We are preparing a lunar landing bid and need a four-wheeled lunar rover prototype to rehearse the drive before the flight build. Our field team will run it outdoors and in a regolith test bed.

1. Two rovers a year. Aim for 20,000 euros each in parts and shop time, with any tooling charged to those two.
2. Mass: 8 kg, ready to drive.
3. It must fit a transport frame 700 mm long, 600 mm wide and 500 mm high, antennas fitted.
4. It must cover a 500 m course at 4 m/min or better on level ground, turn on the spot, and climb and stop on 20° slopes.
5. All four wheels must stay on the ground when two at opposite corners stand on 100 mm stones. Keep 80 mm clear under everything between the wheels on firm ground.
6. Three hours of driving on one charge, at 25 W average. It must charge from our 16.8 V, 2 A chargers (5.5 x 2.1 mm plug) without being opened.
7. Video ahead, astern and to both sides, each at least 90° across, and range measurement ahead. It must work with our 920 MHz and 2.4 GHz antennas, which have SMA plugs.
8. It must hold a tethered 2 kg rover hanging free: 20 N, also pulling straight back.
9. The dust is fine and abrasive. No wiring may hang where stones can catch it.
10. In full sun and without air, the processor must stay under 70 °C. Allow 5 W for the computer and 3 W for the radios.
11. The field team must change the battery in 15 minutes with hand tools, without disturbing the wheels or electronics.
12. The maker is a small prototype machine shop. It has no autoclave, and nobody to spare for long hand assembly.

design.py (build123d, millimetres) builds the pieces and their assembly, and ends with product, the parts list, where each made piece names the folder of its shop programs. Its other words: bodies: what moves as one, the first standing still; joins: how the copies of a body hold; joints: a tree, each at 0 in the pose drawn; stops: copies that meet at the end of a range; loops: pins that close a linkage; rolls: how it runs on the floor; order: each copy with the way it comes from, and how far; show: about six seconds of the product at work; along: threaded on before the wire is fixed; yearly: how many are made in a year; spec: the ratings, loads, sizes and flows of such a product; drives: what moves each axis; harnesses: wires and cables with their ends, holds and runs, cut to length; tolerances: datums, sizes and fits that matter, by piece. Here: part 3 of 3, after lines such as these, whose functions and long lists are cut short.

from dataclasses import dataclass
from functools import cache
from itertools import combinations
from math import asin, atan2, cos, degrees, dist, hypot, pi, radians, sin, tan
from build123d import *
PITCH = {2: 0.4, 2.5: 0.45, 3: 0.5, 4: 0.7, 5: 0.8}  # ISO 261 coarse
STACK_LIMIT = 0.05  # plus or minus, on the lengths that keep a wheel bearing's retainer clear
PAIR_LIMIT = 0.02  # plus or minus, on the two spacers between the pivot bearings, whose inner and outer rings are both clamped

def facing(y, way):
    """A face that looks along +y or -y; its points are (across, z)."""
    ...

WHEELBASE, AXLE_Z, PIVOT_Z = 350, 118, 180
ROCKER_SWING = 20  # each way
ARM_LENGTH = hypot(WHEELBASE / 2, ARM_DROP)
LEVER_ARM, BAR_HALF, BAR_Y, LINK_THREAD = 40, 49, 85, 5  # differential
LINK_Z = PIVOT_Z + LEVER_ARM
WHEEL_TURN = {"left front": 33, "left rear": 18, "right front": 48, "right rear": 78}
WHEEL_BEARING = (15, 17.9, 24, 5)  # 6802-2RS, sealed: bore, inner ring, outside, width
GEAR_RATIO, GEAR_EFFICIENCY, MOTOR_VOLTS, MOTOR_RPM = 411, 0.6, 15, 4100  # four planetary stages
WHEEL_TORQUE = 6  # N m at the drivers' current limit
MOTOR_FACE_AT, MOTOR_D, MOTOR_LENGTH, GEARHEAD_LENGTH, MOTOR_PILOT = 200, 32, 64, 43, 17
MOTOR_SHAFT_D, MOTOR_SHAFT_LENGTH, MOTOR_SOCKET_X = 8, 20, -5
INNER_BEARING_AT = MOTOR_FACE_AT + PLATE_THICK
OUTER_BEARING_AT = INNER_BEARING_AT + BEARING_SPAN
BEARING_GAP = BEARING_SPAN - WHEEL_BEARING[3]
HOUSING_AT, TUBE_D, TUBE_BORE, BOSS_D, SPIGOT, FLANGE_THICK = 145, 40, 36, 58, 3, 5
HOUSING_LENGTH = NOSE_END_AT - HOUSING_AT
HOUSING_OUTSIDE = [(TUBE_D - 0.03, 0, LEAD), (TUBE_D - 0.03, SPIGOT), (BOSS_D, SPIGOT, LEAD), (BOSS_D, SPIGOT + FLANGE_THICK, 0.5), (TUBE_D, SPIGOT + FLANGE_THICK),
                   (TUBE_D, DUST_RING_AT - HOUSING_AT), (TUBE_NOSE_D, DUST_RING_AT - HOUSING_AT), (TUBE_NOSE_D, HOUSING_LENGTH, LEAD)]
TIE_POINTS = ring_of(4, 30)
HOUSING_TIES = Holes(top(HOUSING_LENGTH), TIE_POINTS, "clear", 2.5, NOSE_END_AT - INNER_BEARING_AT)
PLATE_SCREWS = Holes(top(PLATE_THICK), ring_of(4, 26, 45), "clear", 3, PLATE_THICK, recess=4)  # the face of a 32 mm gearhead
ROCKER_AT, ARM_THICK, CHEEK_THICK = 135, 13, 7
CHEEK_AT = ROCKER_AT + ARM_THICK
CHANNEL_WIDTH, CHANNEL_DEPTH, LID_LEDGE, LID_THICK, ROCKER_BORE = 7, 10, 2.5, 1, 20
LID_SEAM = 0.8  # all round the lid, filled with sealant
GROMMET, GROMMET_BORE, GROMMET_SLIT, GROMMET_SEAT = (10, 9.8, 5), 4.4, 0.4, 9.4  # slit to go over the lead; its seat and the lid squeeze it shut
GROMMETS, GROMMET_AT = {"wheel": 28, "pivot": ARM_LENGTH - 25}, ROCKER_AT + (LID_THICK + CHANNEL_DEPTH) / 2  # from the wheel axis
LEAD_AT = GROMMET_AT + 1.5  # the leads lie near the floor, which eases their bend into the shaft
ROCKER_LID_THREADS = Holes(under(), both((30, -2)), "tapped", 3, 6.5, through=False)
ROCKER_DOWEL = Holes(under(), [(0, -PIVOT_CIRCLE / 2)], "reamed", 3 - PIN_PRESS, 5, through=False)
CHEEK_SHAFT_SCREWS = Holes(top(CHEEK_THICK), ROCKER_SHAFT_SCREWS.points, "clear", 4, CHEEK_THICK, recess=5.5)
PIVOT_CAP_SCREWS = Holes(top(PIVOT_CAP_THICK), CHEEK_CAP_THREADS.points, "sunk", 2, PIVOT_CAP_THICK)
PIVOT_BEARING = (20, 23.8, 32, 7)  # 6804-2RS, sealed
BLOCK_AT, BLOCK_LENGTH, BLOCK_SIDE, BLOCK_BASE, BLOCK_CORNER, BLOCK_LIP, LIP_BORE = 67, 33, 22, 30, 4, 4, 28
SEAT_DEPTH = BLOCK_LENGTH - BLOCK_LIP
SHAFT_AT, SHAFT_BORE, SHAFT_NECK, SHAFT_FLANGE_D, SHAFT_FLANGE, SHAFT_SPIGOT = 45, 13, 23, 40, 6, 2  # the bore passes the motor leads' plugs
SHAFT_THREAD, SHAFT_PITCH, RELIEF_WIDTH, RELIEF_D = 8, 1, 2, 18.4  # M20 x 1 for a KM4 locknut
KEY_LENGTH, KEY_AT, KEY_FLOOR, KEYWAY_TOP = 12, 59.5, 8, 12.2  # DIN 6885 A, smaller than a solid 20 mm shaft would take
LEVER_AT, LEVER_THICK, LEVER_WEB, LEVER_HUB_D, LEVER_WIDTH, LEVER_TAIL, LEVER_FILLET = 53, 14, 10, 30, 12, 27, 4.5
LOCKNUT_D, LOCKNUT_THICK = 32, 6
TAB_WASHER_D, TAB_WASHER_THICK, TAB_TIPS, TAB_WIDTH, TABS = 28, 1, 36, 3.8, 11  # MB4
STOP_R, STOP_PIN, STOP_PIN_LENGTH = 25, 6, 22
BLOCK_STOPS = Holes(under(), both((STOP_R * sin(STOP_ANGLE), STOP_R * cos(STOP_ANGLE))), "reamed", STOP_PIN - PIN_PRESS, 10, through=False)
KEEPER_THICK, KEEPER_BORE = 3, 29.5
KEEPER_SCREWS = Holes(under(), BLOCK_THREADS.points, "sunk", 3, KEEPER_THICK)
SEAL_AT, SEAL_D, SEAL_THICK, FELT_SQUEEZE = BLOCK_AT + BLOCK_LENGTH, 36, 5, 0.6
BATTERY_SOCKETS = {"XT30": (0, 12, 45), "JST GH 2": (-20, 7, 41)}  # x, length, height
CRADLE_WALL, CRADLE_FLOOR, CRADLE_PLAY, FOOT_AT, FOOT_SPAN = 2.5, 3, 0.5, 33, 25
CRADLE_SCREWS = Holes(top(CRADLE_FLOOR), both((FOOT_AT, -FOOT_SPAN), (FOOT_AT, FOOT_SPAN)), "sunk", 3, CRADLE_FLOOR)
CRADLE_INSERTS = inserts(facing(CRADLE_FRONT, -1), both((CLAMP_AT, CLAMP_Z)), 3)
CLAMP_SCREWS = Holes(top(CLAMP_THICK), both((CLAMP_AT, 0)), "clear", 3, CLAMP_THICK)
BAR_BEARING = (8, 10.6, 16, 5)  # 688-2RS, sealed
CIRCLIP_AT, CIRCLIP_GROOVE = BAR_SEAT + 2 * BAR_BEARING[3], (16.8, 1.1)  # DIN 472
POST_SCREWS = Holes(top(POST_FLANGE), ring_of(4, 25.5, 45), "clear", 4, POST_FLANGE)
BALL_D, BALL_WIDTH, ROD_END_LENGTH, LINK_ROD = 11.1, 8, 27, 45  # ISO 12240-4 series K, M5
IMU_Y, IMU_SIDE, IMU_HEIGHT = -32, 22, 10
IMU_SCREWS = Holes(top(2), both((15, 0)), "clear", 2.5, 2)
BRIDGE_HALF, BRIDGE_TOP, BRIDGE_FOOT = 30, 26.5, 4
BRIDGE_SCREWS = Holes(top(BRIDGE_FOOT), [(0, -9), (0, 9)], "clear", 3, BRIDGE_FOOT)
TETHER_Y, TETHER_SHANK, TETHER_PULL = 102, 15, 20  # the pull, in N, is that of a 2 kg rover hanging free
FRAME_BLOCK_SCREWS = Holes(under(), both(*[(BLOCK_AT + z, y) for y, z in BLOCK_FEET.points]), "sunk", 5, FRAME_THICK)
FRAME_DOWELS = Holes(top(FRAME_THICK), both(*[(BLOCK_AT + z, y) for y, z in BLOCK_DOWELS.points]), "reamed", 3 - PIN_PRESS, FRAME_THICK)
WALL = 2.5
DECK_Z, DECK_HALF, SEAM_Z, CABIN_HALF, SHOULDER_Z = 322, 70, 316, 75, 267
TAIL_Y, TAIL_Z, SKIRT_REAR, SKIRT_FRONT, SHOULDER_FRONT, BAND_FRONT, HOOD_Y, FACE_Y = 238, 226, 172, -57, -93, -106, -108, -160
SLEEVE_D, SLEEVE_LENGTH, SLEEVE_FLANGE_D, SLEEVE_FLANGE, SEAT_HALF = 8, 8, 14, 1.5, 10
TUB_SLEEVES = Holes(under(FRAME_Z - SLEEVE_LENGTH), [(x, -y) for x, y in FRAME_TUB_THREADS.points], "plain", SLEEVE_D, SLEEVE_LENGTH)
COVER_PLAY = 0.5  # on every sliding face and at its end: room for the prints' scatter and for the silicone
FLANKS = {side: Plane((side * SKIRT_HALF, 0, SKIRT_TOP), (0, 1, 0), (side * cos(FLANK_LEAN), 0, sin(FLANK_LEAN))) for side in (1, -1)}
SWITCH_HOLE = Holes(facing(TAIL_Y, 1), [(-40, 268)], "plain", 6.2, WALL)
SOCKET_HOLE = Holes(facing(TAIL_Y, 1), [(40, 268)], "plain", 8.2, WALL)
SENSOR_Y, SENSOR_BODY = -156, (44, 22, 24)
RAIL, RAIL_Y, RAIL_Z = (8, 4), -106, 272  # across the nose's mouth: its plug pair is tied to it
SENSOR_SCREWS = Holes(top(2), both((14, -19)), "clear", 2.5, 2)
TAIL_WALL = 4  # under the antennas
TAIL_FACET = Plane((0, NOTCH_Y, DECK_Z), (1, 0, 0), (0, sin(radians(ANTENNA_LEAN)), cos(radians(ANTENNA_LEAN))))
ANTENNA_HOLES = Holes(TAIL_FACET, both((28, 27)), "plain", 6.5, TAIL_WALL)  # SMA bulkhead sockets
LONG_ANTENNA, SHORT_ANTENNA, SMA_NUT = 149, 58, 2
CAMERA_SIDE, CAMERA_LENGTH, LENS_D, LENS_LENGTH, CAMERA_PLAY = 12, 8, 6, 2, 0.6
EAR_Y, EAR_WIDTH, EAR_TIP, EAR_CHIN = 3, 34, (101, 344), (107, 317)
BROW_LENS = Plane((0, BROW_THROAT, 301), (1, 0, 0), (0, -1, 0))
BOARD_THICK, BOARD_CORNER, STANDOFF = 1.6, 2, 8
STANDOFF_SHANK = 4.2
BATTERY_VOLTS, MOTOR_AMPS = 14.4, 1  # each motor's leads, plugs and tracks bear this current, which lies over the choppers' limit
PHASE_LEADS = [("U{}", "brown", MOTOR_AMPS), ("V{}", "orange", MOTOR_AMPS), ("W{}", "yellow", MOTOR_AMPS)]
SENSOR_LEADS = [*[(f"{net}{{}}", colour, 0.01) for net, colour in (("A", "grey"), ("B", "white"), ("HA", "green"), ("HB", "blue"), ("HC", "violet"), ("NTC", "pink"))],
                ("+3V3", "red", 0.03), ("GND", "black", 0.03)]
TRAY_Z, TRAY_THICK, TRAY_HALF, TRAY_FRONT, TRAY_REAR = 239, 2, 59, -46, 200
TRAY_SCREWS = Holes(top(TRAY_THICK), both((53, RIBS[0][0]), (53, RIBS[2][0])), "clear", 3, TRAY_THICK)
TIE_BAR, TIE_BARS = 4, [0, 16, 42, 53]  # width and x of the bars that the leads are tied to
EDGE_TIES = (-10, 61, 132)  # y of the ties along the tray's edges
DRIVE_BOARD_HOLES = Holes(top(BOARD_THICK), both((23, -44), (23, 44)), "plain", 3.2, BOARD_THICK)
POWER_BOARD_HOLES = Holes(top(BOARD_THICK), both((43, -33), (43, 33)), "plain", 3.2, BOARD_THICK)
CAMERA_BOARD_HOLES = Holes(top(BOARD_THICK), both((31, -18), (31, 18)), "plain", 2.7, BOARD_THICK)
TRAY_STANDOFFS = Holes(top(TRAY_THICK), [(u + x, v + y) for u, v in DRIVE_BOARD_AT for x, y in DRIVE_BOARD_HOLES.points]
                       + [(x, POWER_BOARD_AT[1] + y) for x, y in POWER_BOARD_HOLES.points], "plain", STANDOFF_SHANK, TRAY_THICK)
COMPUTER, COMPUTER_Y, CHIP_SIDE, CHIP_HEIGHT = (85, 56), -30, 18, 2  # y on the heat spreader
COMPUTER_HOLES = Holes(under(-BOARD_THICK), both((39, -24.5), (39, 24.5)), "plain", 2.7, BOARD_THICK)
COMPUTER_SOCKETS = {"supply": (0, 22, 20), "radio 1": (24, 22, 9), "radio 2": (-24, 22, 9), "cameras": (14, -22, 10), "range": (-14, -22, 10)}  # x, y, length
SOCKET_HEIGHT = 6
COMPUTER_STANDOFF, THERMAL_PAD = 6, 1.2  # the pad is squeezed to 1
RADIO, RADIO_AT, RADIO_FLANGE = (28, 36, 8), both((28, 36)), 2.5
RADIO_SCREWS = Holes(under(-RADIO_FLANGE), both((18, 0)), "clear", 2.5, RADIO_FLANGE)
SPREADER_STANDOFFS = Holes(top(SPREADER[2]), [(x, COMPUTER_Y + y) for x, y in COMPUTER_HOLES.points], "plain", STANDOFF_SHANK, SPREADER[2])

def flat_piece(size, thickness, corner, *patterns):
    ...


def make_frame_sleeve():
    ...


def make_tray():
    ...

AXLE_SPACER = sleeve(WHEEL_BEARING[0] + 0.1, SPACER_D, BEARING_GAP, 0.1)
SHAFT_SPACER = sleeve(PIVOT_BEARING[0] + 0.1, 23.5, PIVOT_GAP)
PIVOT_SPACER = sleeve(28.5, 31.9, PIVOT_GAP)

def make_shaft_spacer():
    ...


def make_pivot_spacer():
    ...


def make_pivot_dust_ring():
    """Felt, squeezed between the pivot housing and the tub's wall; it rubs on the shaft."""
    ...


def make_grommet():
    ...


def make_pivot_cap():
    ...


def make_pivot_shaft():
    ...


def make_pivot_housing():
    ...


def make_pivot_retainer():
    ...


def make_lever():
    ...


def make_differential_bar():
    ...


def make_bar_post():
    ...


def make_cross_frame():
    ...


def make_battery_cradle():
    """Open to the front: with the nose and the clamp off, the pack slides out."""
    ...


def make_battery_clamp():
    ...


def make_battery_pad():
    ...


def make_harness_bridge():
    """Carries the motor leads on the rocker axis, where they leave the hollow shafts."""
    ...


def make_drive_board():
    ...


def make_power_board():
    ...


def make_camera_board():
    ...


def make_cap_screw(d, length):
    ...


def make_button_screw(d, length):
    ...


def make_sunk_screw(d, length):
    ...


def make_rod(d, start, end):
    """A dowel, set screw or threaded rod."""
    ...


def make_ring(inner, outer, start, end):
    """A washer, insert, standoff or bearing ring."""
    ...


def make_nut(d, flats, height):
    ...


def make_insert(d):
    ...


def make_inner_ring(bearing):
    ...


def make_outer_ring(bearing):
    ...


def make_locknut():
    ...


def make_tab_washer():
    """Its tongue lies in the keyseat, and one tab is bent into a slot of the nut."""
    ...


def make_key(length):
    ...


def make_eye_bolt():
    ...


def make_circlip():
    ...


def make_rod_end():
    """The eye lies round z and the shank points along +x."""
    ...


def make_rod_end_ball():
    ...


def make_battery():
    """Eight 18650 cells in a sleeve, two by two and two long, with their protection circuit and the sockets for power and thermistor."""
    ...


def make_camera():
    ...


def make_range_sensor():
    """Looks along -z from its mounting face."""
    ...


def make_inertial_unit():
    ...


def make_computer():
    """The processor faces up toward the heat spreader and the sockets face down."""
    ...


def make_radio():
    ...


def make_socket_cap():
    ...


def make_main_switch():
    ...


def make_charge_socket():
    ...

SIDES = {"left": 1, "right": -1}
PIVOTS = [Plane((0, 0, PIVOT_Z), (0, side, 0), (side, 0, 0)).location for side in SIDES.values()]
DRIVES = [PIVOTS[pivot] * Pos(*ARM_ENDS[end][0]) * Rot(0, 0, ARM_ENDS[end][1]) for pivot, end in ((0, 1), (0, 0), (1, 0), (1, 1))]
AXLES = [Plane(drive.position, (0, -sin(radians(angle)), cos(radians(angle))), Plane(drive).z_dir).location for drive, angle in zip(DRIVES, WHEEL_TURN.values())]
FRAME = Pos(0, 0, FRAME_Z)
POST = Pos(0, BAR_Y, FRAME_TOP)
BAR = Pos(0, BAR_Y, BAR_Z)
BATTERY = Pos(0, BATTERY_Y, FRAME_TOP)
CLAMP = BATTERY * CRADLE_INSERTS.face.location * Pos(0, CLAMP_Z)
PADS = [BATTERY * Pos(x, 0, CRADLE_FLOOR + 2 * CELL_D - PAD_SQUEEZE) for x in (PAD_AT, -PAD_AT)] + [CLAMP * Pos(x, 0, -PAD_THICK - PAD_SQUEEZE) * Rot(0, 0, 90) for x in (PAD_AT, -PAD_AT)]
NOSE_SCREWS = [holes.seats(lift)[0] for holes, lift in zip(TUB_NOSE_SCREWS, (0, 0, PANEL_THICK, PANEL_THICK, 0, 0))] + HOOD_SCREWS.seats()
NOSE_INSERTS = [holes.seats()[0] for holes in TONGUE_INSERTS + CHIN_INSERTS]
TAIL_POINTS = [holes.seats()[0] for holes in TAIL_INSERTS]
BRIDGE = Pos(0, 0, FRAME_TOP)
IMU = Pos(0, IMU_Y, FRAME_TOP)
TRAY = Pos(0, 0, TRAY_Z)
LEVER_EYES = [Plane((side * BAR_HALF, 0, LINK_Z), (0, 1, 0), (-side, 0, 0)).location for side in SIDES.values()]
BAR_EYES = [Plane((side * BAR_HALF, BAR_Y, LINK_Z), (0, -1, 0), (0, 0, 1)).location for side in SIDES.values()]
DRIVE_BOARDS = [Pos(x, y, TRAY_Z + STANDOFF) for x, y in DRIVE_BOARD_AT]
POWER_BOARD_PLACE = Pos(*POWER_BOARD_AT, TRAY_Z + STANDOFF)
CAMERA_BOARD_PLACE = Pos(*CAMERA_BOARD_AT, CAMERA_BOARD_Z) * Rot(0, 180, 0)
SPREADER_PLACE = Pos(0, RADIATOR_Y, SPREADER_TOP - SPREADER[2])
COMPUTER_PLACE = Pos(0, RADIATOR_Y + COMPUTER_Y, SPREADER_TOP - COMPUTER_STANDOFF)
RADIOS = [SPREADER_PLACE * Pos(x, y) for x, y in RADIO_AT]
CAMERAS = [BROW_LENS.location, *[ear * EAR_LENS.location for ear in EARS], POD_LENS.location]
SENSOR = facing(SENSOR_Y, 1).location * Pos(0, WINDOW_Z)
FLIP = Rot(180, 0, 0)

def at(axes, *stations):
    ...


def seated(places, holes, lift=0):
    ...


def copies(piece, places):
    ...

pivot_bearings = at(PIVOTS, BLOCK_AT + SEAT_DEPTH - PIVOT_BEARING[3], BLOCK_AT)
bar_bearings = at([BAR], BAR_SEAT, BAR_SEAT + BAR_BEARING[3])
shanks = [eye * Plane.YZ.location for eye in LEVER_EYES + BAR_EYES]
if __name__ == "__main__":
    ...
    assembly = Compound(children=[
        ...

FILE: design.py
        *copies(make_button_screw(3, 6), seated(at(PIVOTS, ROCKER_AT), ROCKER_LID_THREADS, LID_THICK)),  # Lid screw
        *copies(make_grommet(), [place * Plane.YZ.offset(along - GROMMET[2] / 2).location for place in at(DRIVES, GROMMET_AT) for along in GROMMETS.values()]),  # Grommet
        *copies(make_pivot_cap(), at(PIVOTS, CHEEK_AT + CHEEK_THICK)),  # Pivot cap
        *copies(make_sunk_screw(2, 6), seated(at(PIVOTS, CHEEK_AT + CHEEK_THICK), PIVOT_CAP_SCREWS)),  # Pivot cap screw
        *copies(make_pivot_shaft(), at(PIVOTS, SHAFT_AT)),  # Pivot shaft
        *copies(make_cap_screw(4, 20), seated(at(PIVOTS, CHEEK_AT), CHEEK_SHAFT_SCREWS)),  # Shaft screw
        *copies(make_rod(3, 0, 10), seated(at(PIVOTS, ROCKER_AT), ROCKER_DOWEL, -ROCKER_DOWEL.depth)),  # Rocker dowel
        *copies(make_inner_ring(PIVOT_BEARING), pivot_bearings),  # Pivot bearing inner
        *copies(make_shaft_spacer(), at(PIVOTS, BLOCK_AT + PIVOT_BEARING[3])),  # Shaft spacer
        *copies(make_key(KEY_LENGTH), [place * facing(KEY_FLOOR, 1).location for place in at(PIVOTS, KEY_AT)]),  # Key
        *copies(make_lever(), at(PIVOTS, LEVER_AT)),  # Lever
        *copies(make_tab_washer(), at(PIVOTS, LEVER_AT - TAB_WASHER_THICK)),  # Tab washer
        *copies(make_locknut(), at(PIVOTS, LEVER_AT - TAB_WASHER_THICK - LOCKNUT_THICK)),  # Locknut

        FRAME * make_cross_frame(),  # Cross frame-1
        *copies(make_frame_sleeve(), TUB_SLEEVES.seats()),  # Frame sleeve
        *copies(make_button_screw(4, 16), TUB_SLEEVES.seats(SLEEVE_FLANGE)[:-1]),  # Frame screw
        TUB_SLEEVES.seats(SLEEVE_FLANGE)[-1] * make_eye_bolt(),  # Tether eye-1
        *copies(make_rod(3, 0, 10), seated([FRAME], FRAME_DOWELS, -6)),  # Frame dowel
        *copies(make_sunk_screw(5, 14), seated([FRAME], FRAME_BLOCK_SCREWS)),  # Pivot housing screw
        *copies(make_pivot_housing(), at(PIVOTS, BLOCK_AT)),  # Pivot housing
        *copies(make_outer_ring(PIVOT_BEARING), pivot_bearings),  # Pivot bearing outer
        *copies(make_pivot_spacer(), at(PIVOTS, BLOCK_AT + PIVOT_BEARING[3])),  # Pivot spacer
        *copies(make_pivot_dust_ring(), at(PIVOTS, SEAL_AT)),  # Pivot dust ring
        *copies(make_pivot_retainer(), at(PIVOTS, BLOCK_AT - KEEPER_THICK)),  # Pivot retainer
        *copies(make_sunk_screw(3, 8), seated(at(PIVOTS, BLOCK_AT - KEEPER_THICK), KEEPER_SCREWS)),  # Retainer screw
        *copies(make_rod(STOP_PIN, 0, STOP_PIN_LENGTH), seated(at(PIVOTS, BLOCK_AT), BLOCK_STOPS, -BLOCK_STOPS.depth)),  # Stop pin

        POST * make_bar_post(),  # Bar post-1
        *copies(make_cap_screw(4, 12), seated([POST], POST_SCREWS)),  # Post screw
        *copies(make_inner_ring(BAR_BEARING), bar_bearings),  # Bar bearing inner
        *copies(make_outer_ring(BAR_BEARING), bar_bearings),  # Bar bearing outer
        BAR * make_differential_bar(),  # Differential bar-1
        BAR * Pos(0, 0, CIRCLIP_AT + 0.05) * make_circlip(),  # Circlip-1
        BAR * Pos(0, 0, CIRCLIP_AT) * make_ring(4.3, 9, 0, 0.8),  # Bar washer-1
        BAR * Pos(0, 0, CIRCLIP_AT + 0.8) * make_cap_screw(4, 8),  # Bar screw-1
        *copies(make_rod_end(), LEVER_EYES + BAR_EYES),  # Rod end
        *copies(make_rod_end_ball(), LEVER_EYES + BAR_EYES),  # Rod end ball
        *copies(make_cap_screw(LINK_THREAD, 16), at(LEVER_EYES + BAR_EYES, BALL_WIDTH / 2)),  # Ball screw
        *copies(make_rod(LINK_THREAD, -LINK_ROD, 0), at(shanks[:2], (BAR_Y + LINK_ROD) / 2)),  # Link rod
        *copies(make_nut(LINK_THREAD, 8, 4.7), at(shanks, ROD_END_LENGTH)),  # Link nut

        BATTERY * Pos(0, 0, CRADLE_FLOOR) * make_battery(),  # Battery-1
        BATTERY * make_battery_cradle(),  # Battery cradle-1
        *copies(make_insert(3), seated([BATTERY], CRADLE_INSERTS)),  # Cradle insert
        *copies(make_sunk_screw(3, 8), seated([BATTERY], CRADLE_SCREWS)),  # Cradle screw
        *copies(make_battery_pad(), PADS),  # Battery pad
        CLAMP * make_battery_clamp(),  # Battery clamp-1
        *copies(make_cap_screw(3, 6), seated([CLAMP], CLAMP_SCREWS)),  # Battery screw
        BRIDGE * make_harness_bridge(),  # Harness bridge-1
        *copies(make_cap_screw(3, 10), seated([BRIDGE], BRIDGE_SCREWS)),  # Bridge screw
        IMU * make_inertial_unit(),  # Inertial unit-1
        SENSOR * make_range_sensor(),  # Range sensor-1
        *copies(make_cap_screw(2.5, 6), seated([IMU], IMU_SCREWS) + seated([SENSOR], SENSOR_SCREWS)),  # Sensor screw
        *copies(make_camera(), CAMERAS),  # Camera
        TRAY * make_tray(),  # Tray-1
        *copies(make_button_screw(3, 6), seated([TRAY], TRAY_SCREWS)),  # Tray screw
        *copies(make_ring(3, STANDOFF_SHANK, 0, STANDOFF), seated([TRAY], TRAY_STANDOFFS, -TRAY_THICK)),  # Tray standoff
        *copies(make_drive_board(), DRIVE_BOARDS),  # Drive board
        POWER_BOARD_PLACE * make_power_board(),  # Power board-1
        *copies(make_button_screw(3, 6), seated(DRIVE_BOARDS, DRIVE_BOARD_HOLES) + seated([POWER_BOARD_PLACE], POWER_BOARD_HOLES)),  # Board screw
        CAMERA_BOARD_PLACE * make_camera_board(),  # Camera board-1
        *copies(make_ring(2.5, STANDOFF_SHANK, 0, COMPUTER_STANDOFF), [place * FLIP for place in seated([SPREADER_PLACE], SPREADER_STANDOFFS)]),  # Computer standoff
        COMPUTER_PLACE * make_computer(),  # Computer-1
        SPREADER_PLACE * Pos(0, COMPUTER_Y, -THERMAL_PAD) * flat_piece((CHIP_SIDE, CHIP_SIDE), THERMAL_PAD, 1),  # Thermal pad-1
        *copies(make_cap_screw(2.5, 5), seated([CAMERA_BOARD_PLACE], CAMERA_BOARD_HOLES) + seated([COMPUTER_PLACE], COMPUTER_HOLES) + seated(RADIOS, RADIO_SCREWS)),  # Avionics screw
        RADIOS[0] * make_radio(),  # UHF radio-1
        RADIOS[1] * make_radio(),  # S-band radio-1
        SWITCH_HOLE.seats()[0] * make_main_switch(),  # Main switch-1
        SWITCH_HOLE.seats()[0] * make_nut(6, 9, 2),  # Switch nut-1
        SOCKET_HOLE.seats()[0] * make_charge_socket(),  # Charge socket-1
        SOCKET_HOLE.seats(-WALL - 4)[0] * make_nut(8, 13, 4),  # Socket nut-1
        SOCKET_HOLE.seats(2)[0] * make_socket_cap(),  # Socket cap-1
    ])


# ---------------------------------------------------------------- Product
ALUMINIUM, STRONG_ALUMINIUM = "aluminium 6061-T6", "aluminium 7075-T6"
MIRROR = "#dcd8d0 paint"
MADE = {  # material, finish: pieces
    ("PA12", MIRROR): ["Tub", "Nose", "Deck", "Front camera housing", "Rear camera housing", "Side camera housing", "Slot cover"],
    ("PA12", "dark grey plastic"): ["Battery cradle", "Harness bridge"],
    ("aluminium 5052-H32", "polished aluminium"): ["Side panel"],
    ("aluminium 5052-H32", "aluminium"): ["Cable lid", "Tray", "Battery clamp"],
    (ALUMINIUM, "aluminium"): ["Wheel", "Drive housing", "Motor plate", "Motor cap", "Bearing retainer", "Preload spacer", "Rocker", "Rocker cheek", "Pivot cap",
                               "Shaft spacer", "Pivot spacer", "Pivot housing", "Pivot retainer", "Cross frame", "Frame sleeve", "Heat spreader"],
    (STRONG_ALUMINIUM, "aluminium"): ["Hub", "Hub cap", "Axle spacer", "Pivot shaft", "Lever", "Differential bar", "Bar post"],
    ("stainless steel 303", "stainless steel"): ["Axle"],
    ("felt", "grey felt"): ["Wheel dust ring", "Pivot dust ring"],
    ("acrylic", "black plastic"): ["Window"],  # passes infrared
    ("silicone", "black rubber"): ["Grommet"],
    ("foam", "black foam"): ["Battery pad"],
    ("foam", "grey foam"): ["Spreader tape"],  # closed-cell acrylic, adhesive on both sides
    ("PTFE", "#16295c plastic"): ["Radiator mirror"],  # self-adhesive back-silvered FEP, absorptance 0.1, emittance 0.85, which mirrors the dark sky
    ("FR4", "green plastic"): ["Drive board", "Power board", "Camera board"],
}
STANDARD = {
    "ISO4762 M2.5x5": ["Avionics screw"], "ISO4762 M2.5x6": ["Sensor screw"], "ISO4762 M2.5x8": ["Rear housing screw"], "ISO4762 M2.5x10": ["Side housing screw"], "ISO4762 M2.5x35": ["Tie screw"],
    "ISO4762 M3x6": ["Battery screw"], "ISO4762 M3x8": ["Gearhead screw"], "ISO4762 M3x10": ["Cheek screw", "Bridge screw"], "ISO4762 M3x12": ["Drive screw"], "ISO4762 M3x25": ["Wheel screw"],
    "ISO4762 M4x8": ["Bar screw"], "ISO4762 M4x12": ["Post screw"], "ISO4762 M4x20": ["Shaft screw"], "ISO4762 M5x16": ["Ball screw"],
    "ISO7380 M3x5": ["Chin screw", "Tail screw"], "ISO7380 M3x6": ["Tray screw", "Board screw", "Lid screw"], "ISO7380 M3x8": ["Deck screw", "Nose screw", "Front housing screw"],
    "ISO7380 M4x16": ["Frame screw"], "ISO7380 M5x12": ["Axle screw"],
    "ISO10642 M2x6": ["Hub cap screw", "Pivot cap screw"], "ISO10642 M2x16": ["Motor cap screw"], "ISO10642 M3x8": ["Retainer screw", "Cradle screw"],
    "ISO10642 M5x14": ["Pivot housing screw"], "ISO7089 M3": ["Nose washer"], "ISO7089 M4": ["Bar washer"], "ISO4032 M5": ["Link nut"], "ISO4035 M8x1": ["Socket nut"],
    "ISO2338 3x10": ["Rocker dowel", "Frame dowel"], "ROD M5x45": ["Link rod"],
    "INSERT M2.5x4": ["Sensor insert", "Housing insert", "Deck insert"], "INSERT M3x5": ["Tub insert", "Nose insert", "Cradle insert"],
    "STANDOFF M3x8": ["Tray standoff"], "STANDOFF M2.5x6": ["Computer standoff"], "JACK 5.5x2.1": ["Charge socket"],
    "BEARING 6802": ["Wheel bearing inner", "Wheel bearing outer"], "BEARING 6804": ["Pivot bearing inner", "Pivot bearing outer"], "BEARING 688": ["Bar bearing inner", "Bar bearing outer"],
}


def thread(male, d, start, end, pitch=None):
    return {"male": male, "d": d, "pitch": pitch or PITCH[d], "from": list(start), "to": list(end)}


def unit(name, material, finish, grams, *threads):
    return {"bought": name, "material": material, "finish": finish, "grams": grams, **({"threads": list(threads)} if threads else {})}


STEEL, HARD_STEEL, SMA_PITCH = "stainless steel 304", "stainless steel 420", 25.4 / 36
GEARMOTOR = f"brushless gear motor {MOTOR_VOLTS} V 12 W, 32 mm, {GEAR_RATIO}:1, {GEAR_EFFICIENCY:.0%} efficient, keyed 8 mm shaft, with Hall sensors, encoder and thermistor"
ROD_END = "rod end M5 female, bore 5"
SEALANT = "neutral-cure silicone adhesive sealant (RTV), low outgassing"  # it is cut and peeled off for service
UNITS = {
    "Gearmotor": unit(GEARMOTOR, STEEL, "blackened steel", 270, *[thread(False, 3, (x, y, 0), (x, y, -5)) for x, y in PLATE_SCREWS.points]),
    "Gearmotor shaft": unit(GEARMOTOR, STEEL, "stainless steel", 11),
    "Rod end": unit(ROD_END, STEEL, "stainless steel", 14, thread(False, LINK_THREAD, (ROD_END_LENGTH, 0, 0), (ROD_END_LENGTH - 10, 0, 0))),
    "Rod end ball": unit(ROD_END, STEEL, "chrome", 4),
    "Wave washer": unit("wave spring washer for a 24 mm bearing, 1.6 free, 30 N at 1.0", "stainless spring steel 301", "stainless steel", 0.4),
    "Locknut": unit("bearing nut KM4, M20 x 1", STEEL, "stainless steel", 19, thread(False, 20, (0, 0, 0), (0, 0, LOCKNUT_THICK), SHAFT_PITCH)),
    "Key": unit("parallel key DIN 6885 A 4 x 4 x 12, hardened", HARD_STEEL, "stainless steel", 1.4),
    "Hub key": unit("parallel key DIN 6885 A 4 x 4 x 10, hardened", HARD_STEEL, "stainless steel", 1.2),
    "Tab washer": unit("tab washer MB4, DIN 5406", STEEL, "stainless steel", 4),
    "Tether eye": unit("shoulder eye bolt M4 x 15", STEEL, "stainless steel", 8, thread(True, 4, (0, 0, 0), (0, 0, -TETHER_SHANK))),
    "Nose gasket": unit("self-adhesive silicone foam strip, D section 5 x 3, 725 long", "foam", "black foam", 4),  # 719 round its middle, so its ends butt under pressure
    "Lid sealant": unit(f"{SEALANT}, bead {LID_SEAM} wide", "silicone", "grey rubber", 0.3),
    "Cover sealant": unit(f"{SEALANT}, bed {COVER_PLAY} thick", "silicone", "grey rubber", 0.5),
    "Deck gasket": unit("self-adhesive silicone foam strip 3 x 2, 980 long", "foam", "black foam", 2),
    "Socket cap": unit("dust plug for a 5.5 x 2.1 socket", "silicone", "black rubber", 0.4),
    "Stop pin": unit("hardened dowel pin 6 x 22, ISO 8734", HARD_STEEL, "stainless steel", 4.8),
    "Circlip": unit("internal circlip 16 x 1, DIN 472", "stainless spring steel 301", "stainless steel", 0.6) | {"flexible": True},
    "Battery": unit("lithium-ion pack 4S2P 18650, 14.4 V 6.8 Ah, with balancing and protection circuit, XT30 socket and 10k thermistor", "PVC", "#2a62b8 plastic", 400),
    "Computer": unit("single-board computer 5 V 5 W with CAN, I2C and USB, 85 x 56", "FR4", "green plastic", 45),
    "Thermal pad": unit("self-adhesive thermal pad 18 x 18 x 1.2, 3 W/m K", "silicone", "grey rubber", 1),
    "UHF radio": unit("radio modem 920 MHz, 5 V 1.5 W", ALUMINIUM, "aluminium", 20),
    "S-band radio": unit("radio modem 2.4 GHz, 5 V 1.5 W", ALUMINIUM, "aluminium", 20),
    "Camera": unit("USB camera module 12 x 12, 120 degree lens, 5 V 0.5 W", "ABS", "black plastic", 3),
    "Range sensor": unit("time-of-flight range camera, USB, 5 V 2 W", ALUMINIUM, "black paint", 45),
    "Inertial unit": unit("MEMS inertial unit, CAN, 5 V 0.3 W", ALUMINIUM, "#c8641e paint", 14),
    "Antenna socket": unit("SMA bulkhead socket, 50 ohm", "brass C360", "brass", 4, thread(True, 6.35, (0, 0, -1), (0, 0, 8), SMA_PITCH)),
    "Antenna nut": unit("SMA panel nut 1/4-36", "brass C360", "nickel", 0.5, thread(False, 6.35, (0, 0, 0), (0, 0, SMA_NUT), SMA_PITCH)),
    "Long antenna": unit("whip antenna 920 MHz, SMA", "ABS", "white plastic", 12, thread(False, 6.35, (0, 0, 0), (0, 0, 7), SMA_PITCH)),
    "Short antenna": unit("stub antenna 2.4 GHz, SMA", "ABS", "white plastic", 8, thread(False, 6.35, (0, 0, 0), (0, 0, 7), SMA_PITCH)),
    "Main switch": unit("sealed toggle switch 28 V 5 A, M6 x 0.75 bush", STEEL, "stainless steel", 6, thread(True, 6, (0, 0, -WALL), (0, 0, 5), 0.75)),
    "Switch nut": unit("panel nut M6 x 0.75", "brass C360", "nickel", 0.7, thread(False, 6, (0, 0, 0), (0, 0, 2), 0.75)),
}
PIECES = {name: {"folder": name.lower().replace(" ", "_"), "material": material, "finish": finish} for (material, finish), names in MADE.items() for name in names}
PIECES |= {name: {"bought": size, **({"finish": "stainless steel"} if size.startswith(("ISO", "ROD")) else {})} for size, names in STANDARD.items() for name in names} | UNITS


def named(piece, count=1, group=0):
    """The copies of a piece in one of several like groups of count."""
    return [f"{piece}-{group * count + k + 1}" for k in range(count)]


def members(counts, group):
    return [name for piece, count in counts.items() for name in named(piece, count, group)]


def point(place, x=0, y=0, z=0):
    return [round(v, 3) for v in (place * Pos(x, y, z)).position]


def way(place, x=0, y=0, z=0):
    return [round(v, 5) for v in (place * Pos(x, y, z)).position - place.position]


ON_WHEEL = {"Wheel": 1, "Wheel screw": 6, "Hub": 1, "Hub cap": 1, "Hub cap screw": 4, "Axle screw": 1, "Axle": 1, "Axle spacer": 1, "Hub key": 1,
            "Wheel bearing inner": 2, "Gearmotor shaft": 1}
ON_ROCKER = {"Rocker": 1, "Rocker cheek": 1, "Cheek screw": 4, "Gearmotor": 2, "Motor plate": 2, "Gearhead screw": 8, "Drive housing": 2, "Wheel bearing outer": 4, "Preload spacer": 2, "Wave washer": 2,
             "Bearing retainer": 2, "Tie screw": 8, "Wheel dust ring": 2, "Motor cap": 2, "Motor cap screw": 12, "Drive screw": 8, "Cable lid": 2, "Lid screw": 2, "Lid sealant": 2, "Grommet": 4,
             "Pivot cap": 1, "Pivot cap screw": 3, "Pivot shaft": 1, "Shaft screw": 3, "Rocker dowel": 1, "Pivot bearing inner": 2, "Shaft spacer": 1, "Key": 1, "Lever": 1, "Tab washer": 1, "Locknut": 1,
             "Rod end ball": 1, "Ball screw": 1}
WHEELS = [f"{corner} wheel" for corner in WHEEL_TURN]
BODIES = {"body": ["Tub-1"], "differential bar": ["Differential bar-1", *named("Bar bearing outer", 2), *named("Rod end ball", 2, 1), *named("Ball screw", 2, 1)]}
BODIES |= {wheel: members(ON_WHEEL, k) for k, wheel in enumerate(WHEELS)}
for k, side in enumerate(SIDES):
    BODIES[f"{side} rocker"] = members(ON_ROCKER, k)
    BODIES[f"{side} link"] = [f"Link rod-{k + 1}", *[f"{piece}-{k + n}" for piece in ("Rod end", "Link nut") for n in (1, 3)]]

JOINTS = [
    *[{"name": f"{side} rocker", "type": "hinge", "on": "body", "moves": f"{side} rocker", "at": [sign * (BLOCK_AT + SEAT_DEPTH / 2), 0, PIVOT_Z], "axis": [1, 0, 0],
       "range": [-ROCKER_SWING, ROCKER_SWING], "holds_by": "load", "lifted": True} for side, sign in SIDES.items()],
    {"name": "differential", "type": "hinge", "on": "body", "moves": "differential bar", "at": [0, BAR_Y, LINK_Z], "axis": [0, 0, 1]},
    *[{"name": f"{side} link", "type": "ball", "on": f"{side} rocker", "moves": f"{side} link", "at": point(eye), "axis": [0, 1, 0]} for side, eye in zip(SIDES, LEVER_EYES)],
    *[{"name": wheel, "type": "hinge", "on": f"{wheel.split()[0]} rocker", "moves": wheel, "at": point(axle, z=OUTER_BEARING_AT - BEARING_GAP / 2), "axis": [1, 0, 0]}
      for wheel, axle in zip(WHEELS, AXLES)],
]


def joined(how, piece, count, host, hosts=1, first=0):
    """count copies of a piece on each copy of its host."""
    return [[f"{piece}-{first + h * count + k + 1}", f"{host}-{h + 1}", how] for h in range(hosts) for k in range(count)]


JOINS = [
    *joined("press", "Tub insert", 20, "Tub"), *joined("press", "Deck insert", 4, "Deck"), *joined("press", "Cradle insert", 2, "Battery cradle"),
    *joined("press", "Nose insert", 8, "Nose"), *joined("press", "Sensor insert", 2, "Nose"), *joined("press", "Nose insert", 2, "Front camera housing", first=8),
    *joined("press", "Housing insert", 2, "Side camera housing", 2), *joined("press", "Housing insert", 2, "Rear camera housing", first=4),
    *joined("press", "Tray standoff", 12, "Tray"), *joined("press", "Computer standoff", 4, "Heat spreader"),
    *joined("press", "Rocker dowel", 1, "Rocker", 2), *joined("press", "Frame dowel", 4, "Cross frame"), *joined("press", "Stop pin", 2, "Pivot housing", 2),
    *joined("press", "Bar bearing outer", 2, "Differential bar"), *joined("press", "Socket cap", 1, "Charge socket"),
    *joined("glue", "Wheel dust ring", 1, "Drive housing", 4), *joined("glue", "Pivot dust ring", 1, "Pivot housing", 2),
    *joined("glue", "Cover sealant", 2, "Tub"), *joined("glue", "Cover sealant", 1, "Slot cover", 2),
    *joined("glue", "Lid sealant", 2, "Rocker", 2), *joined("glue", "Lid sealant", 1, "Cable lid", 4),
    *joined("glue", "Deck gasket", 1, "Tub"), *joined("glue", "Nose gasket", 1, "Nose"), *joined("glue", "Side panel", 2, "Tub"), *joined("glue", "Window", 1, "Nose"),
    *joined("glue", "Battery pad", 2, "Battery cradle"), *joined("glue", "Battery pad", 2, "Battery clamp", first=2),
    *joined("glue", "Spreader tape", 1, "Deck"), *joined("glue", "Heat spreader", 1, "Spreader tape"),
    *joined("glue", "Radiator mirror", 1, "Heat spreader"), *joined("glue", "Thermal pad", 1, "Heat spreader"),
    *joined("glue", "Camera", 1, "Front camera housing"), *joined("glue", "Camera", 1, "Side camera housing", 2, first=1), *joined("glue", "Camera", 1, "Rear camera housing", first=3),
]

# ---------------------------------------------------------------- Order of assembly
ABOVE, BELOW, FRONT, BEHIND = [0, 0, 1], [0, 0, -1], [0, -1, 0], [0, 1, 0]


def put(names, direction=None, travel=40):
    names = [names] if isinstance(names, str) else names
    return {"put": names, "from": direction, "travel": travel} if direction else {"put": names}


def bearing(name, number):
    return [f"{name} bearing {ring}-{number}" for ring in ("inner", "outer")]


def drive_steps(k):
    out, n = way(DRIVES[k], z=1), k + 1
    return {"group": f"drive {n}", "steps": [
        put([f"Gearmotor-{n}", f"Gearmotor shaft-{n}"]), put(f"Motor plate-{n}", out), put(named("Gearhead screw", 4, k), out), put(f"Axle-{n}", out),
        put(f"Drive housing-{n}", out, 110), put(bearing("Wheel", 2 * n - 1), out),
        put(f"Axle spacer-{n}", out), put(f"Preload spacer-{n}", out), put(f"Wave washer-{n}", out), put(bearing("Wheel", 2 * n), out),
        put(f"Wheel dust ring-{n}", out), put(f"Bearing retainer-{n}", out), put(named("Tie screw", 4, k), out, 50), put(f"Hub key-{n}", out),
        put(f"Hub-{n}", out), put(f"Hub cap-{n}", out), put(named("Hub cap screw", 4, k), out), put(f"Axle screw-{n}", out)]}


def side_steps(k):
    """What is built aside for one side: the wired rocker, the link, the pivot with its shaft and lever, and the side camera."""
    out, inward, n = way(PIVOTS[k], z=1), way(PIVOTS[k], z=-1), k + 1
    return [
        {"group": f"rocker {n}", "steps": [
            put(f"Rocker-{n}"), put(f"Rocker dowel-{n}", inward), put(f"Rocker cheek-{n}", out), put(named("Cheek screw", 4, k), out),
            put(f"@drive {2 * n - 1}", out), put(f"@drive {2 * n}", out), put(named("Drive screw", 8, k), inward),
            put(named("Grommet", 4, k), inward), put(named("Cable lid", 2, k), inward), put(named("Lid screw", 2, k), inward),
            {"put": named("Lid sealant", 2, k), "in_place": "poured"}, put(named("Motor cap", 2, k), inward), put(named("Motor cap screw", 12, k), inward)]},
        {"group": f"link {n}", "steps": [
            put(f"Link rod-{n}"), put(f"Link nut-{n}", FRONT), put(f"Link nut-{n + 2}", BEHIND), put([f"Rod end-{n}", f"Rod end ball-{n}"], FRONT),
            put([f"Rod end-{n + 2}", f"Rod end ball-{n + 2}"], BEHIND)]},
        {"group": f"pivot {n}", "steps": [
            put(f"Pivot housing-{n}"), put(named("Stop pin", 2, k), inward), put(f"Pivot dust ring-{n}", out), put(bearing("Pivot", 2 * n - 1), inward, 50),
            put(f"Pivot shaft-{n}", out, 70), put(f"Shaft spacer-{n}", inward, 50), put(f"Pivot spacer-{n}", inward, 50), put(bearing("Pivot", 2 * n), inward),
            put(f"Pivot retainer-{n}", inward), put(named("Retainer screw", 3, k), inward),
            *[put(f"{piece}-{n}", inward) for piece in ("Key", "Lever", "Tab washer", "Locknut")], put(f"@link {n}", inward), put(f"Ball screw-{n}", inward)]},
        {"group": f"side camera {n}", "steps": [
            put(f"Side camera housing-{n}"), put(named("Housing insert", 2, k), BELOW), {"put": [f"Camera-{n + 1}"], "path": [way(CAMERAS[n], z=-32), [0, 0, -40]]}]}]


def hang_rocker(k):
    """The leads go through the hollow shaft with their plugs on, and three screws hold the rocker."""
    out, n = way(PIVOTS[k], z=1), k + 1
    return [put(f"@rocker {n}", out), put(named("Shaft screw", 3, k), out), put(f"Pivot cap-{n}", out), put(named("Pivot cap screw", 3, k), out)]


TAIL_OUT, TAIL_IN = way(TAIL_FACET.location, z=1), way(TAIL_FACET.location, z=-1)
ORDER = [
    *[drive_steps(k) for k in range(4)], *side_steps(0), *side_steps(1),
    {"group": "bar", "steps": [put("Differential bar-1"), put(bearing("Bar", 1), ABOVE), put(bearing("Bar", 2), ABOVE), put("Circlip-1", ABOVE)]},
    {"group": "cradle", "steps": [put("Battery cradle-1"), put(named("Cradle insert", 2), FRONT), {"put": named("Battery pad", 2), "path": [[0, 0, -5], [0, -50, 0]]}]},
    {"group": "clamp", "steps": [put("Battery clamp-1"), put(named("Battery pad", 2, 1), BEHIND)]},
    {"group": "front camera", "steps": [put("Front camera housing-1"), put(named("Nose insert", 2, 4), BEHIND), put("Camera-1", BEHIND)]},
    {"group": "nose", "steps": [
        put("Nose-1"), *[put(f"Nose insert-{k + 1}", way(seat, z=1)) for k, seat in enumerate(NOSE_INSERTS)],
        *[put(f"Chin screw-{k + 1}", way(seat, z=1)) for k, seat in enumerate(NOSE_INSERTS[-2:])],
        put(named("Sensor insert", 2), BEHIND, 120), put("Window-1", FRONT), put("Nose gasket-1", BEHIND, 80),
        put("@front camera", FRONT), put(named("Front housing screw", 2), BEHIND, 120), put("Range sensor-1", BEHIND, 120), put(named("Sensor screw", 2, 1), BEHIND, 120)]},
    {"group": "tray", "steps": [put("Tray-1"), put(named("Tray standoff", 12), BELOW)]},
    {"group": "rear camera", "steps": [
        put("Rear camera housing-1"), put(named("Housing insert", 2, 2), TAIL_IN), {"put": ["Camera-4"], "path": [[0, -LENS_LENGTH - 0.5, 0], [0, 0, -30]]}]},
    {"group": "spreader", "steps": [put("Heat spreader-1"), put(named("Computer standoff", 4), ABOVE)]},
    {"group": "deck", "steps": [
        put("Deck-1"), put(named("Deck insert", 4), BELOW), put("Spreader tape-1", ABOVE), put("@spreader", ABOVE),
        put("@side camera 1", ABOVE), put("@side camera 2", ABOVE), put(named("Side housing screw", 4), BELOW),
        put("@rear camera", ABOVE), put(named("Rear housing screw", 2), TAIL_IN), put(named("Antenna socket", 2), TAIL_IN), put(named("Antenna nut", 2), TAIL_OUT),
        put("Thermal pad-1", BELOW), put(["Computer-1", "Camera board-1", "UHF radio-1", "S-band radio-1"], BELOW), put(named("Avionics screw", 12), BELOW)]},
    {"group": "tub", "steps": [
        put("Tub-1"), put(named("Tub insert", 18), ABOVE, 100), put("Deck gasket-1", ABOVE),
        *[put(name, way(seat, z=1)) for k, seat in enumerate(TAIL_POINTS) for name in (f"Tub insert-{19 + k}", f"Tail screw-{k + 1}")],
        *[put(f"Side panel-{k + 1}", way(flank.location, z=1), 20) for k, flank in enumerate(FLANKS.values())],
        put("Main switch-1", FRONT), put("Switch nut-1", BEHIND), put("Charge socket-1", BEHIND), put("Socket nut-1", FRONT), put("Socket cap-1", BEHIND)]},
    # The chassis is built, levelled and wired in the open
    put("Cross frame-1"), put(named("Frame dowel", 4), ABOVE), put("Bar post-1", ABOVE), put(named("Post screw", 4), ABOVE, 90),
    put("@bar", ABOVE), put("Bar washer-1", ABOVE), put("Bar screw-1", ABOVE), put("Inertial unit-1", ABOVE), put(named("Sensor screw", 2), ABOVE),
    put("Harness bridge-1", ABOVE), put(named("Bridge screw", 2), ABOVE), put("@cradle", ABOVE), put(named("Cradle screw", 4), ABOVE, 60),
    put("@pivot 1", ABOVE), put("@pivot 2", ABOVE), put(named("Pivot housing screw", 4), BELOW), put(named("Ball screw", 2, 1), ABOVE),
    *hang_rocker(0), *hang_rocker(1),
    # The tub slides over it from behind; the leads are tied to the bare tray before the boards cover it
    {"put": ["@tub"], "path": [[0, 0, -0.4], [0, 240, 0]]}, put(named("Frame sleeve", 5), BELOW), put([*named("Frame screw", 4), "Tether eye-1"], BELOW),
    put(named("Slot cover", 2), FRONT, 60), {"put": named("Cover sealant", 2), "in_place": "poured"}, put("@tray", ABOVE, 100), put(named("Tray screw", 4), ABOVE, 100),
    put([*named("Drive board", 2), "Power board-1"], ABOVE, 100), put(named("Board screw", 12), ABOVE, 100),
    put("@deck", ABOVE, 60), put(named("Deck screw", 12), ABOVE), put(["Long antenna-1", "Short antenna-1"], TAIL_OUT),
    # The pack goes in last, through the open front
    put("Battery-1", FRONT, 60), put("@clamp", FRONT), put(named("Battery screw", 2), FRONT), put("@nose", FRONT, 80),
    *[put(f"Nose {piece}-{k + 1}", way(seat, z=1)) for k, seat in enumerate(NOSE_SCREWS) for piece in ("washer", "screw")],
    *[step for k, axle in enumerate(AXLES) for step in (put(f"Wheel-{k + 1}", way(axle, z=1), 100), put(named("Wheel screw", 6, k), way(axle, z=1)))],
    # The film is rolled on when no more tools come near it
    put("Radiator mirror-1", ABOVE),
]

# ---------------------------------------------------------------- Wiring
# Battery rail: 14.4 V from the pack, through the 5 A fuse, a shunt and the main switch. The computer reads the pack's voltage, current and temperature over I2C.
# Charging: a 16.8 V 2 A lithium-ion charger at the socket, through a 3 A fuse and an ideal diode.
# Motor rail: 14.4 V, 2.8 A peak and built for 4 A, measured on each drive board and opened by the watchdog on the power board; a 3 A fuse and a "drive supply" lead to each drive board.
# Each drive board runs two motors at 0.7 A peak through screened cable, and feeds and reads their Hall sensors, encoders and thermistors at 3.3 V on plugs of their own.
# 5 V rail: 3 A from the power board to the computer and, through a 0.5 A fuse, the inertial unit; the computer feeds the radios, the range sensor and the camera board.
# The leads to the deck hang as service loops, so that they are unplugged with it held off.
# The nose parts at one latched plug pair in its mouth. Its loop lets it stand on the ground in front of the rover, and a tie on each side keeps the pull off the crimps.
# The rover has no brakes, fans or stop button: the main switch and the watchdog cut the drives.
USB = [("+5V", "red"), ("DM", "white"), ("DP", "green"), ("GND", "black")]
CAN = [("CANH", "AWG26 PTFE yellow", 0.05), ("CANL", "AWG26 PTFE green", 0.05)]
TRAY_MIDDLE = TRAY_Z + TRAY_THICK / 2
ON_CHASSIS, ON_TRAY, IN_TUB, ON_DECK, IN_NOSE, CLAMPED = "Pivot cap screw-6", "Tray screw-4", "Board screw-12", "Avionics screw-12", "Sensor screw-4", "Battery screw-2"


def end_on(copy, by, place, spot=(0, 0, 0), out=(0, 0, -1), row=(1, 0, 0)):
    return {"on": copy, "by": by, "at": point(place, *spot), "out": way(place, *out), "row": way(place, *row)}


def board_end(copy, reference, **more):
    return {"board": copy, "ref": reference, **more}


def computer_end(socket, by):
    return end_on("Computer-1", by, COMPUTER_PLACE, (*COMPUTER_SOCKETS[socket][:2], -BOARD_THICK - SOCKET_HEIGHT)) | {"keyed": "label and reach"}


def pair(net, gauge, amps):
    return [(net, f"AWG{gauge} PTFE red", amps), ("GND", f"AWG{gauge} PTFE black", amps)]


def taped(x, y, z):
    return {"by": "tape", "on": "Deck-1", "at": [x, y, z], "along": [0, 1, 0]}


def lead(name, after, a, b, via, wires=(), holds=None, pins=None, cable=None, cover="twisted"):
    """A harness of one run from end a to end b: single wires, pin to pin, or one cable."""
    harness = {"name": name, "after": after, "ends": {"a": a, "b": b}, "holds": holds or {}}
    if cable:
        return harness | {"runs": [["a", *via, "b"]], "cables": [{"from": "a", "to": "b", **cable}]}
    return harness | {"runs": [{"via": ["a", *via, "b"], "cover": cover}],
                      "wires": [[net, f"a.{pin}", f"b.{pin}", size, amps] for pin, (net, size, amps) in zip(pins or range(1, len(wires) + 1), wires)]}


def usb(amps, port=""):
    return {"kind": "4x0.08 screened USB cable", "d": 2.2,
            "cores": [[f"{net}{port}" if net[0] == "D" else net, str(pin), str(pin), colour, 0.01 if net[0] == "D" else amps] for pin, (net, colour) in enumerate(USB, 1)]}


def tied(x, y, z=TRAY_MIDDLE):
    return {"tie": "Tray-1", "at": [x, y, z], "along": BEHIND, "after": ON_TRAY}


def motor_lead(number, corner):
    """Along the hollow arm, through the pivot shaft, where the swing is taken as twist, and up to the drive board. Both its plugs pass the shaft."""
    (k, n), drive, sign = divmod(number, 2), DRIVES[number], SIDES[corner.split()[0]]
    lane, outer = (-2.3, 2.3)[n], n == k
    bar_x = sign * (TIE_BARS[2] - TIE_BAR - 0.3 if outer else TIE_BARS[1] + TIE_BAR + 0.3)
    holds = {name: {"by": grommet, "at": point(drive, along, 0, LEAD_AT), "along": way(drive, x=1), "after": grommet}
             for (name, along), grommet in zip(GROMMETS.items(), named("Grommet", 2, number))}
    holds["bridge"] = {"tie": "Harness bridge-1", "at": [sign * (BRIDGE_HALF - 3 - 5 * n), lane, PIVOT_Z - 1.1], "along": [1, 0, 0], "after": ON_CHASSIS}
    holds["tray"] = tied(bar_x, -20)
    holds["fork"] = {"at": [bar_x, 14, TRAY_Z + 36], "along": [0, 1, 0.5]}
    ends = {"motor": end_on(f"Gearmotor-{number + 1}", "CLIK-Mate 12", drive, (MOTOR_SOCKET_X, 0, MOTOR_FACE_AT - MOTOR_LENGTH + SOCKET_HEIGHT / 2), (1, 0, 0), (0, 1, 0))}
    ends |= {name: board_end(f"Drive board-{k + 1}", f"J{first + n}", after=IN_TUB, keyed="label and reach") for name, first in (("phases", 2), ("sensors", 4))}
    via = ["motor", 29, "wheel", 134, point(Pos(0, 0, 6) * drive, 100, 0, LEAD_AT), "pivot", 137 + 5 * n, point(drive, ARM_LENGTH - 6, 0, ROCKER_AT + 4),
           [sign * (ROCKER_AT - 14), lane, PIVOT_Z], "bridge", 115 if outer else 110, [sign * (12 - 5 * n), -18, PIVOT_Z + 8], [0.8 * bar_x, -40, TRAY_Z - 20], "tray", 53, "fork"]
    screen = len(PHASE_LEADS) + 1
    cores = [[net.format(n + 1), str(pin), str(pin), colour, amps] for pin, (net, colour, amps) in enumerate([*PHASE_LEADS, ("GND", "screen", 0)], 1)]
    return {"name": f"{corner} motor", "after": f"Drive screw-{8 * k + 8}", "ends": ends, "holds": holds,
            "runs": [{"via": via, "cover": "white braid"}, ["fork", 23, "phases"], {"via": ["fork", 60, "sensors"], "cover": "twisted"}],
            "cables": [{"kind": "3x0.14 screened PTFE cable", "d": 2.5, "from": "motor", "to": "phases", "cores": cores}],
            "wires": [[net.format(n + 1), f"motor.{screen + pin}", f"sensors.{pin}", f"AWG28 PTFE {colour}", amps] for pin, (net, colour, amps) in enumerate(SENSOR_LEADS, 1)]}


def battery_end(socket):
    x, _, height = BATTERY_SOCKETS[socket]
    return end_on("Battery-1", socket, BATTERY, (x, 0, CRADLE_FLOOR + height), (0, 0, 1)) | {"after": CLAMPED}


def camera_end(number):
    return end_on(f"Camera-{number}", "lead", CAMERAS[number - 1], (0, 0, -LENS_LENGTH - CAMERA_LENGTH))


def hub_end(number):
    return board_end("Camera board-1", f"J{number}", keyed="label and reach")


def camera_lead(number, name, after, via, holds=None):
    return lead(f"{name} camera", after, camera_end(number), hub_end(number), via, holds=holds, cable=usb(0.1, number))


def on_rail(x):
    return {"tie": "Nose-1", "at": [x, RAIL_Y, RAIL_Z + 2.2], "along": [1, 0, 0]}


def nose_plug(side, mate):
    return {"on": "Nose-1", "by": "Micro-Fit 2x4", "at": [-12, RAIL_Y, RAIL_Z + 4], "out": [side, 0, 0], "row": BEHIND, "mates": f"{mate}.pair"}


def nose_cables():
    """The front camera has one row of the plug pair and the range sensor the other."""
    cables = {"camera": usb(0.1, 1), "range": usb(0.4)}
    return [cable | {"from": end, "to": "pair", "cores": [[net, pin, str(int(pin) + row * len(USB)), *rest] for net, pin, _, *rest in cable["cores"]]}
            for row, (end, cable) in enumerate(cables.items())]


HARNESSES = [
    *[motor_lead(number, corner) for number, corner in enumerate(WHEEL_TURN)],
    lead("battery", ON_TRAY, battery_end("XT30"), board_end("Power board-1", "J1", after=IN_TUB),
         [130, [10, -75, TRAY_Z - 2], [52, -66, TRAY_Z + 8], [61, -40, TRAY_Z + 6], "fore", 73, "middle", 73, "aft", 110, [58, 158, TRAY_Z + 28], [48, 158, TRAY_Z + 50]],
         pair("VBAT", 18, 5), {name: tied(TRAY_HALF + 1.8, y) for name, y in zip(("fore", "middle", "aft"), EDGE_TIES)}, pins=(2, 1)),
    lead("battery thermistor", ON_TRAY, battery_end("JST GH 2"), board_end("Power board-1", "J4", after=IN_TUB),
         [130, [-24, -75, TRAY_Z - 8], [-42, -52, TRAY_Z + 6], "fore", 68, "middle", 100, [-46, 100, TRAY_Z + 4], [-42, 118.5, TRAY_Z + 12], [-38, 124, TRAY_Z + 30]], pair("NTC", 28, 0.01),
         {"fore": tied(-TIE_BARS[2], EDGE_TIES[0] + 12, TRAY_Z + TRAY_THICK + 0.9), "middle": tied(-TIE_BARS[2] - 3, EDGE_TIES[1] + 5, TRAY_Z + TRAY_THICK + 0.9)}),
    lead("main switch", IN_TUB, end_on("Main switch-1", "solder", SWITCH_HOLE.seats()[0], (0, 0, -WALL - 14)) | {"pitch": 5}, board_end("Power board-1", "J2"),
         [62, [32, 196, TRAY_Z + 46]], [("VSYS", "AWG18 PTFE orange", 5), ("VPACK", "AWG18 PTFE red", 5)]),
    lead("charge socket", IN_TUB, end_on("Charge socket-1", "solder", SOCKET_HOLE.seats()[0], (0, 0, -13)) | {"pitch": 4}, board_end("Power board-1", "J3"),
         [50, [-33, 198, TRAY_Z + 36]], pair("VCHG", 22, 2)),
    *[lead(f"{side} drive supply", IN_TUB, board_end("Power board-1", f"J{5 + k}", keyed="label"), board_end(f"Drive board-{k + 1}", "J1"),
           [(55, 65)[k], [(27, -12)[k], 119, TRAY_Z + 40]], pair(f"VMOT{k + 1}>VMOT", 22, 2 * MOTOR_AMPS) + CAN) for k, side in enumerate(SIDES)],
    lead("inertial unit", ON_CHASSIS, end_on("Inertial unit-1", "PicoBlade 4", IMU, (0, 0, IMU_HEIGHT), (0, 0, 1)), board_end("Power board-1", "J8", after=IN_TUB),
         [100, [-2, -46, TRAY_Z - 22], "front", 72, [-54, -50, TRAY_Z + 7], [-61, -38, TRAY_Z + 6], "fore", 73, "middle", 110, [-58, 96, TRAY_Z + 22], [-24, 124, TRAY_Z + 38]],
         pair("VIMU", 26, 0.06) + CAN,
         {"front": tied(-28, TRAY_FRONT - 1.2) | {"along": [1, 0, 0]}} | {name: tied(-TRAY_HALF - 1.2, y) for name, y in zip(("fore", "middle"), EDGE_TIES)}),
    lead("computer", IN_TUB, board_end("Power board-1", "J7"), computer_end("supply", "JST XH 7"), [155, [-44, 166, 284], [-56, 125, 290], [-28, 92, 281]],
         pair("+5V", 22, 2.5) + CAN + [(net, f"AWG26 PTFE {colour}", 0.01) for net, colour in (("KICK", "white"), ("SDA", "blue"), ("SCL", "grey"))]),
    *[camera_lead(2 + k, side, ON_DECK, [135, [sign * 76, EAR_Y, 324], [sign * 63, EAR_Y, 319], [sign * 54, -8, 300], [sign * 34, -44, 284]]) for k, (side, sign) in enumerate(SIDES.items())],
    camera_lead(4, "rear", ON_DECK, [135, [0, 201, 316], [-8, 192, 298], [-46, 188, 305], "aft", 47, "middle", 47, "fore", 135, [-40, 10, 294], [-18, -30, 284]],
                {name: taped(-57, y, SEAM_Z - 1.3) for name, y in (("aft", 145), ("middle", 100), ("fore", 55))}),
    lead("camera board", ON_DECK, board_end("Camera board-1", "J5"), computer_end("cameras", "JST PH 4"),
         [70, [12, -32, 286], "saddle", 80, [12, 50, 288]], holds={"saddle": taped(3, 4, 307.2)}, cable=usb(0.5)),
    {"name": "nose", "after": IN_NOSE, "cables": nose_cables(), "holds": {"rail": on_rail(22)},
     "ends": {"pair": nose_plug(1, "nose loop") | {"fitted_in_place": True},  # both leads are pinned into its housing in the nose
              "camera": camera_end(1), "range": end_on("Range sensor-1", "JST GH 4", SENSOR, (0, 0, SENSOR_BODY[2]), (0, 0, 1))},
     "runs": [["pair", 26.5, "rail"], ["rail", 105, [42, -120, 284], [18, -135, 297], [0, FACE_Y + 6, BROW_LENS.origin.Z], "camera"], ["rail", 100, [44, -112, 262], [18, -106, 250], "range"]]},
    {"name": "nose loop", "after": ON_TRAY, "cables": nose_cables(), "holds": {"rail": on_rail(-40), "tray": tied(0, -24, TRAY_Z + TRAY_THICK + 2.2)},  # the rail's tie is releasable
     "ends": {"pair": nose_plug(-1, "nose"), "camera": hub_end(1), "range": computer_end("range", "JST PH 4")},
     "runs": [["pair", 20.3, "rail"], {"via": ["rail", 280, [-58, -92, 272], [-40, -77, 270], [35, -88, 266], [58, -68, 264], [35, -50, 256], "tray"], "cover": "braid"},
              ["tray", 170, [-4, 4, TRAY_Z + 20], [-6, -20, TRAY_Z + 36], [-4, -62, TRAY_Z + 38], "camera"],
              ["tray", 180, [2, 10, TRAY_Z + 16], [0, 60, TRAY_Z + 28], [-6, 84, 280], "range"]]},
]
for k, (radio, sign) in enumerate((("UHF radio", 1), ("S-band radio", -1))):
    HARNESSES += [
        lead(radio, ON_DECK, computer_end(f"radio {k + 1}", "JST GH 4"), end_on(f"{radio}-1", "JST GH 4", RADIOS[k], (0, -12, -RADIO[2])), [50, [sign * 26, 125, 292]],
             pair("+5V", 26, 0.3) + [("TX>RX", "AWG28 PTFE white", 0.01), ("RX>TX", "AWG28 PTFE blue", 0.01)]),
        lead(f"{radio} antenna", ON_DECK, end_on(f"Antenna socket-{k + 1}", "lead", ANTENNA_HOLES.seats()[k], (0, 0, -TAIL_WALL - 8)),
             end_on(f"{radio}-1", "U.FL", RADIOS[k], (0, 14, -RADIO[2])) | {"exit": BEHIND}, [70, [sign * 28, 208, 290]], cable={"kind": "coax", "d": 1.13, "amps": 0.1}),
    ]


def close_length(diameter, start, end, limit, *registers):
    """Two faces of a turned piece, met on this diameter: the first is datum A, and the second lies within the limit. registers: points on datums B and C."""
    return {"general": "ISO 2768-mK", "datums": [[diameter / 2, 0, start], *registers], "features": [{"at": [diameter / 2, 0, end], "place": limit}]}


def close_sleeve(outside, inside, limit, register):
    (diameter, length, _), (hole, *_) = outside[-1], inside[-1]
    return close_length((diameter + hole) / 2, 0, length, limit, [{"bore": hole, "skin": diameter}[register] / 2, 0, length / 2])


TOLERANCES = {"Shaft spacer": close_sleeve(*SHAFT_SPACER, PAIR_LIMIT, "bore"), "Pivot spacer": close_sleeve(*PIVOT_SPACER, PAIR_LIMIT, "skin"),
              "Axle spacer": close_sleeve(*AXLE_SPACER, STACK_LIMIT, "bore"),
              "Drive housing": close_length(WHEEL_BEARING[2] + 2, INNER_BEARING_AT - HOUSING_AT, HOUSING_LENGTH, STACK_LIMIT,
                                            [HOUSING_OUTSIDE[0][0] / 2, 0, SPIGOT / 2], [TIE_POINTS[0][0], HOUSING_TIES.diameter / 2, HOUSING_LENGTH - 1])}

product = {
    "name": "Moonraker lunar rover, pre-flight model",
    "yearly": 2,
    "pieces": PIECES,
    "bodies": BODIES,
    "joins": JOINS,
    "joints": JOINTS,
    "loops": [{"type": "ball", "between": [f"{side} link", "differential bar"], "at": point(eye), "axis": [0, 0, 1]} for side, eye in zip(SIDES, BAR_EYES)],
    "stops": [{"joint": f"{side} rocker", "at": sign * end * ROCKER_SWING, "between": [f"Lever-{k + 1}", pin]}
              for k, (side, sign) in enumerate(SIDES.items()) for end, pin in zip((1, -1), named("Stop pin", 2, k))],
    "drives": [{"joint": wheel, "by": [f"Gearmotor-{k + 1}", f"Gearmotor shaft-{k + 1}"], "rated": WHEEL_TORQUE / 2, "peak": WHEEL_TORQUE, "speed": round(6 * MOTOR_RPM / GEAR_RATIO)}
               for k, wheel in enumerate(WHEELS)],
    "rolls": {"along": [0, -1, 0], "wheels": [[wheel, f"Wheel-{k + 1}"] for k, wheel in enumerate(WHEELS)]},
    "order": ORDER,
    "tolerances": TOLERANCES,
    "harnesses": HARNESSES,
    "show": [{"move": {"roll": 240}, "seconds": 2}, {"move": {"roll": 360, "left rocker": -12}, "seconds": 1.2}, {"move": {"roll": 560, "left rocker": 12}, "seconds": 1.8},
             {"move": {"roll": 680, "left rocker": 0}, "seconds": 1.2}],
    "spec": {"grams": 8000, "volts": BATTERY_VOLTS, "watts": 25, "run_hours": 3,
             "loads": [{"joint": "left rocker", "newton_metres": 10}, {"joint": WHEELS[0], "newton_metres": WHEEL_TORQUE},
                       {"on": "Tether eye-1", "newtons": TETHER_PULL, "way": BEHIND}]},
}
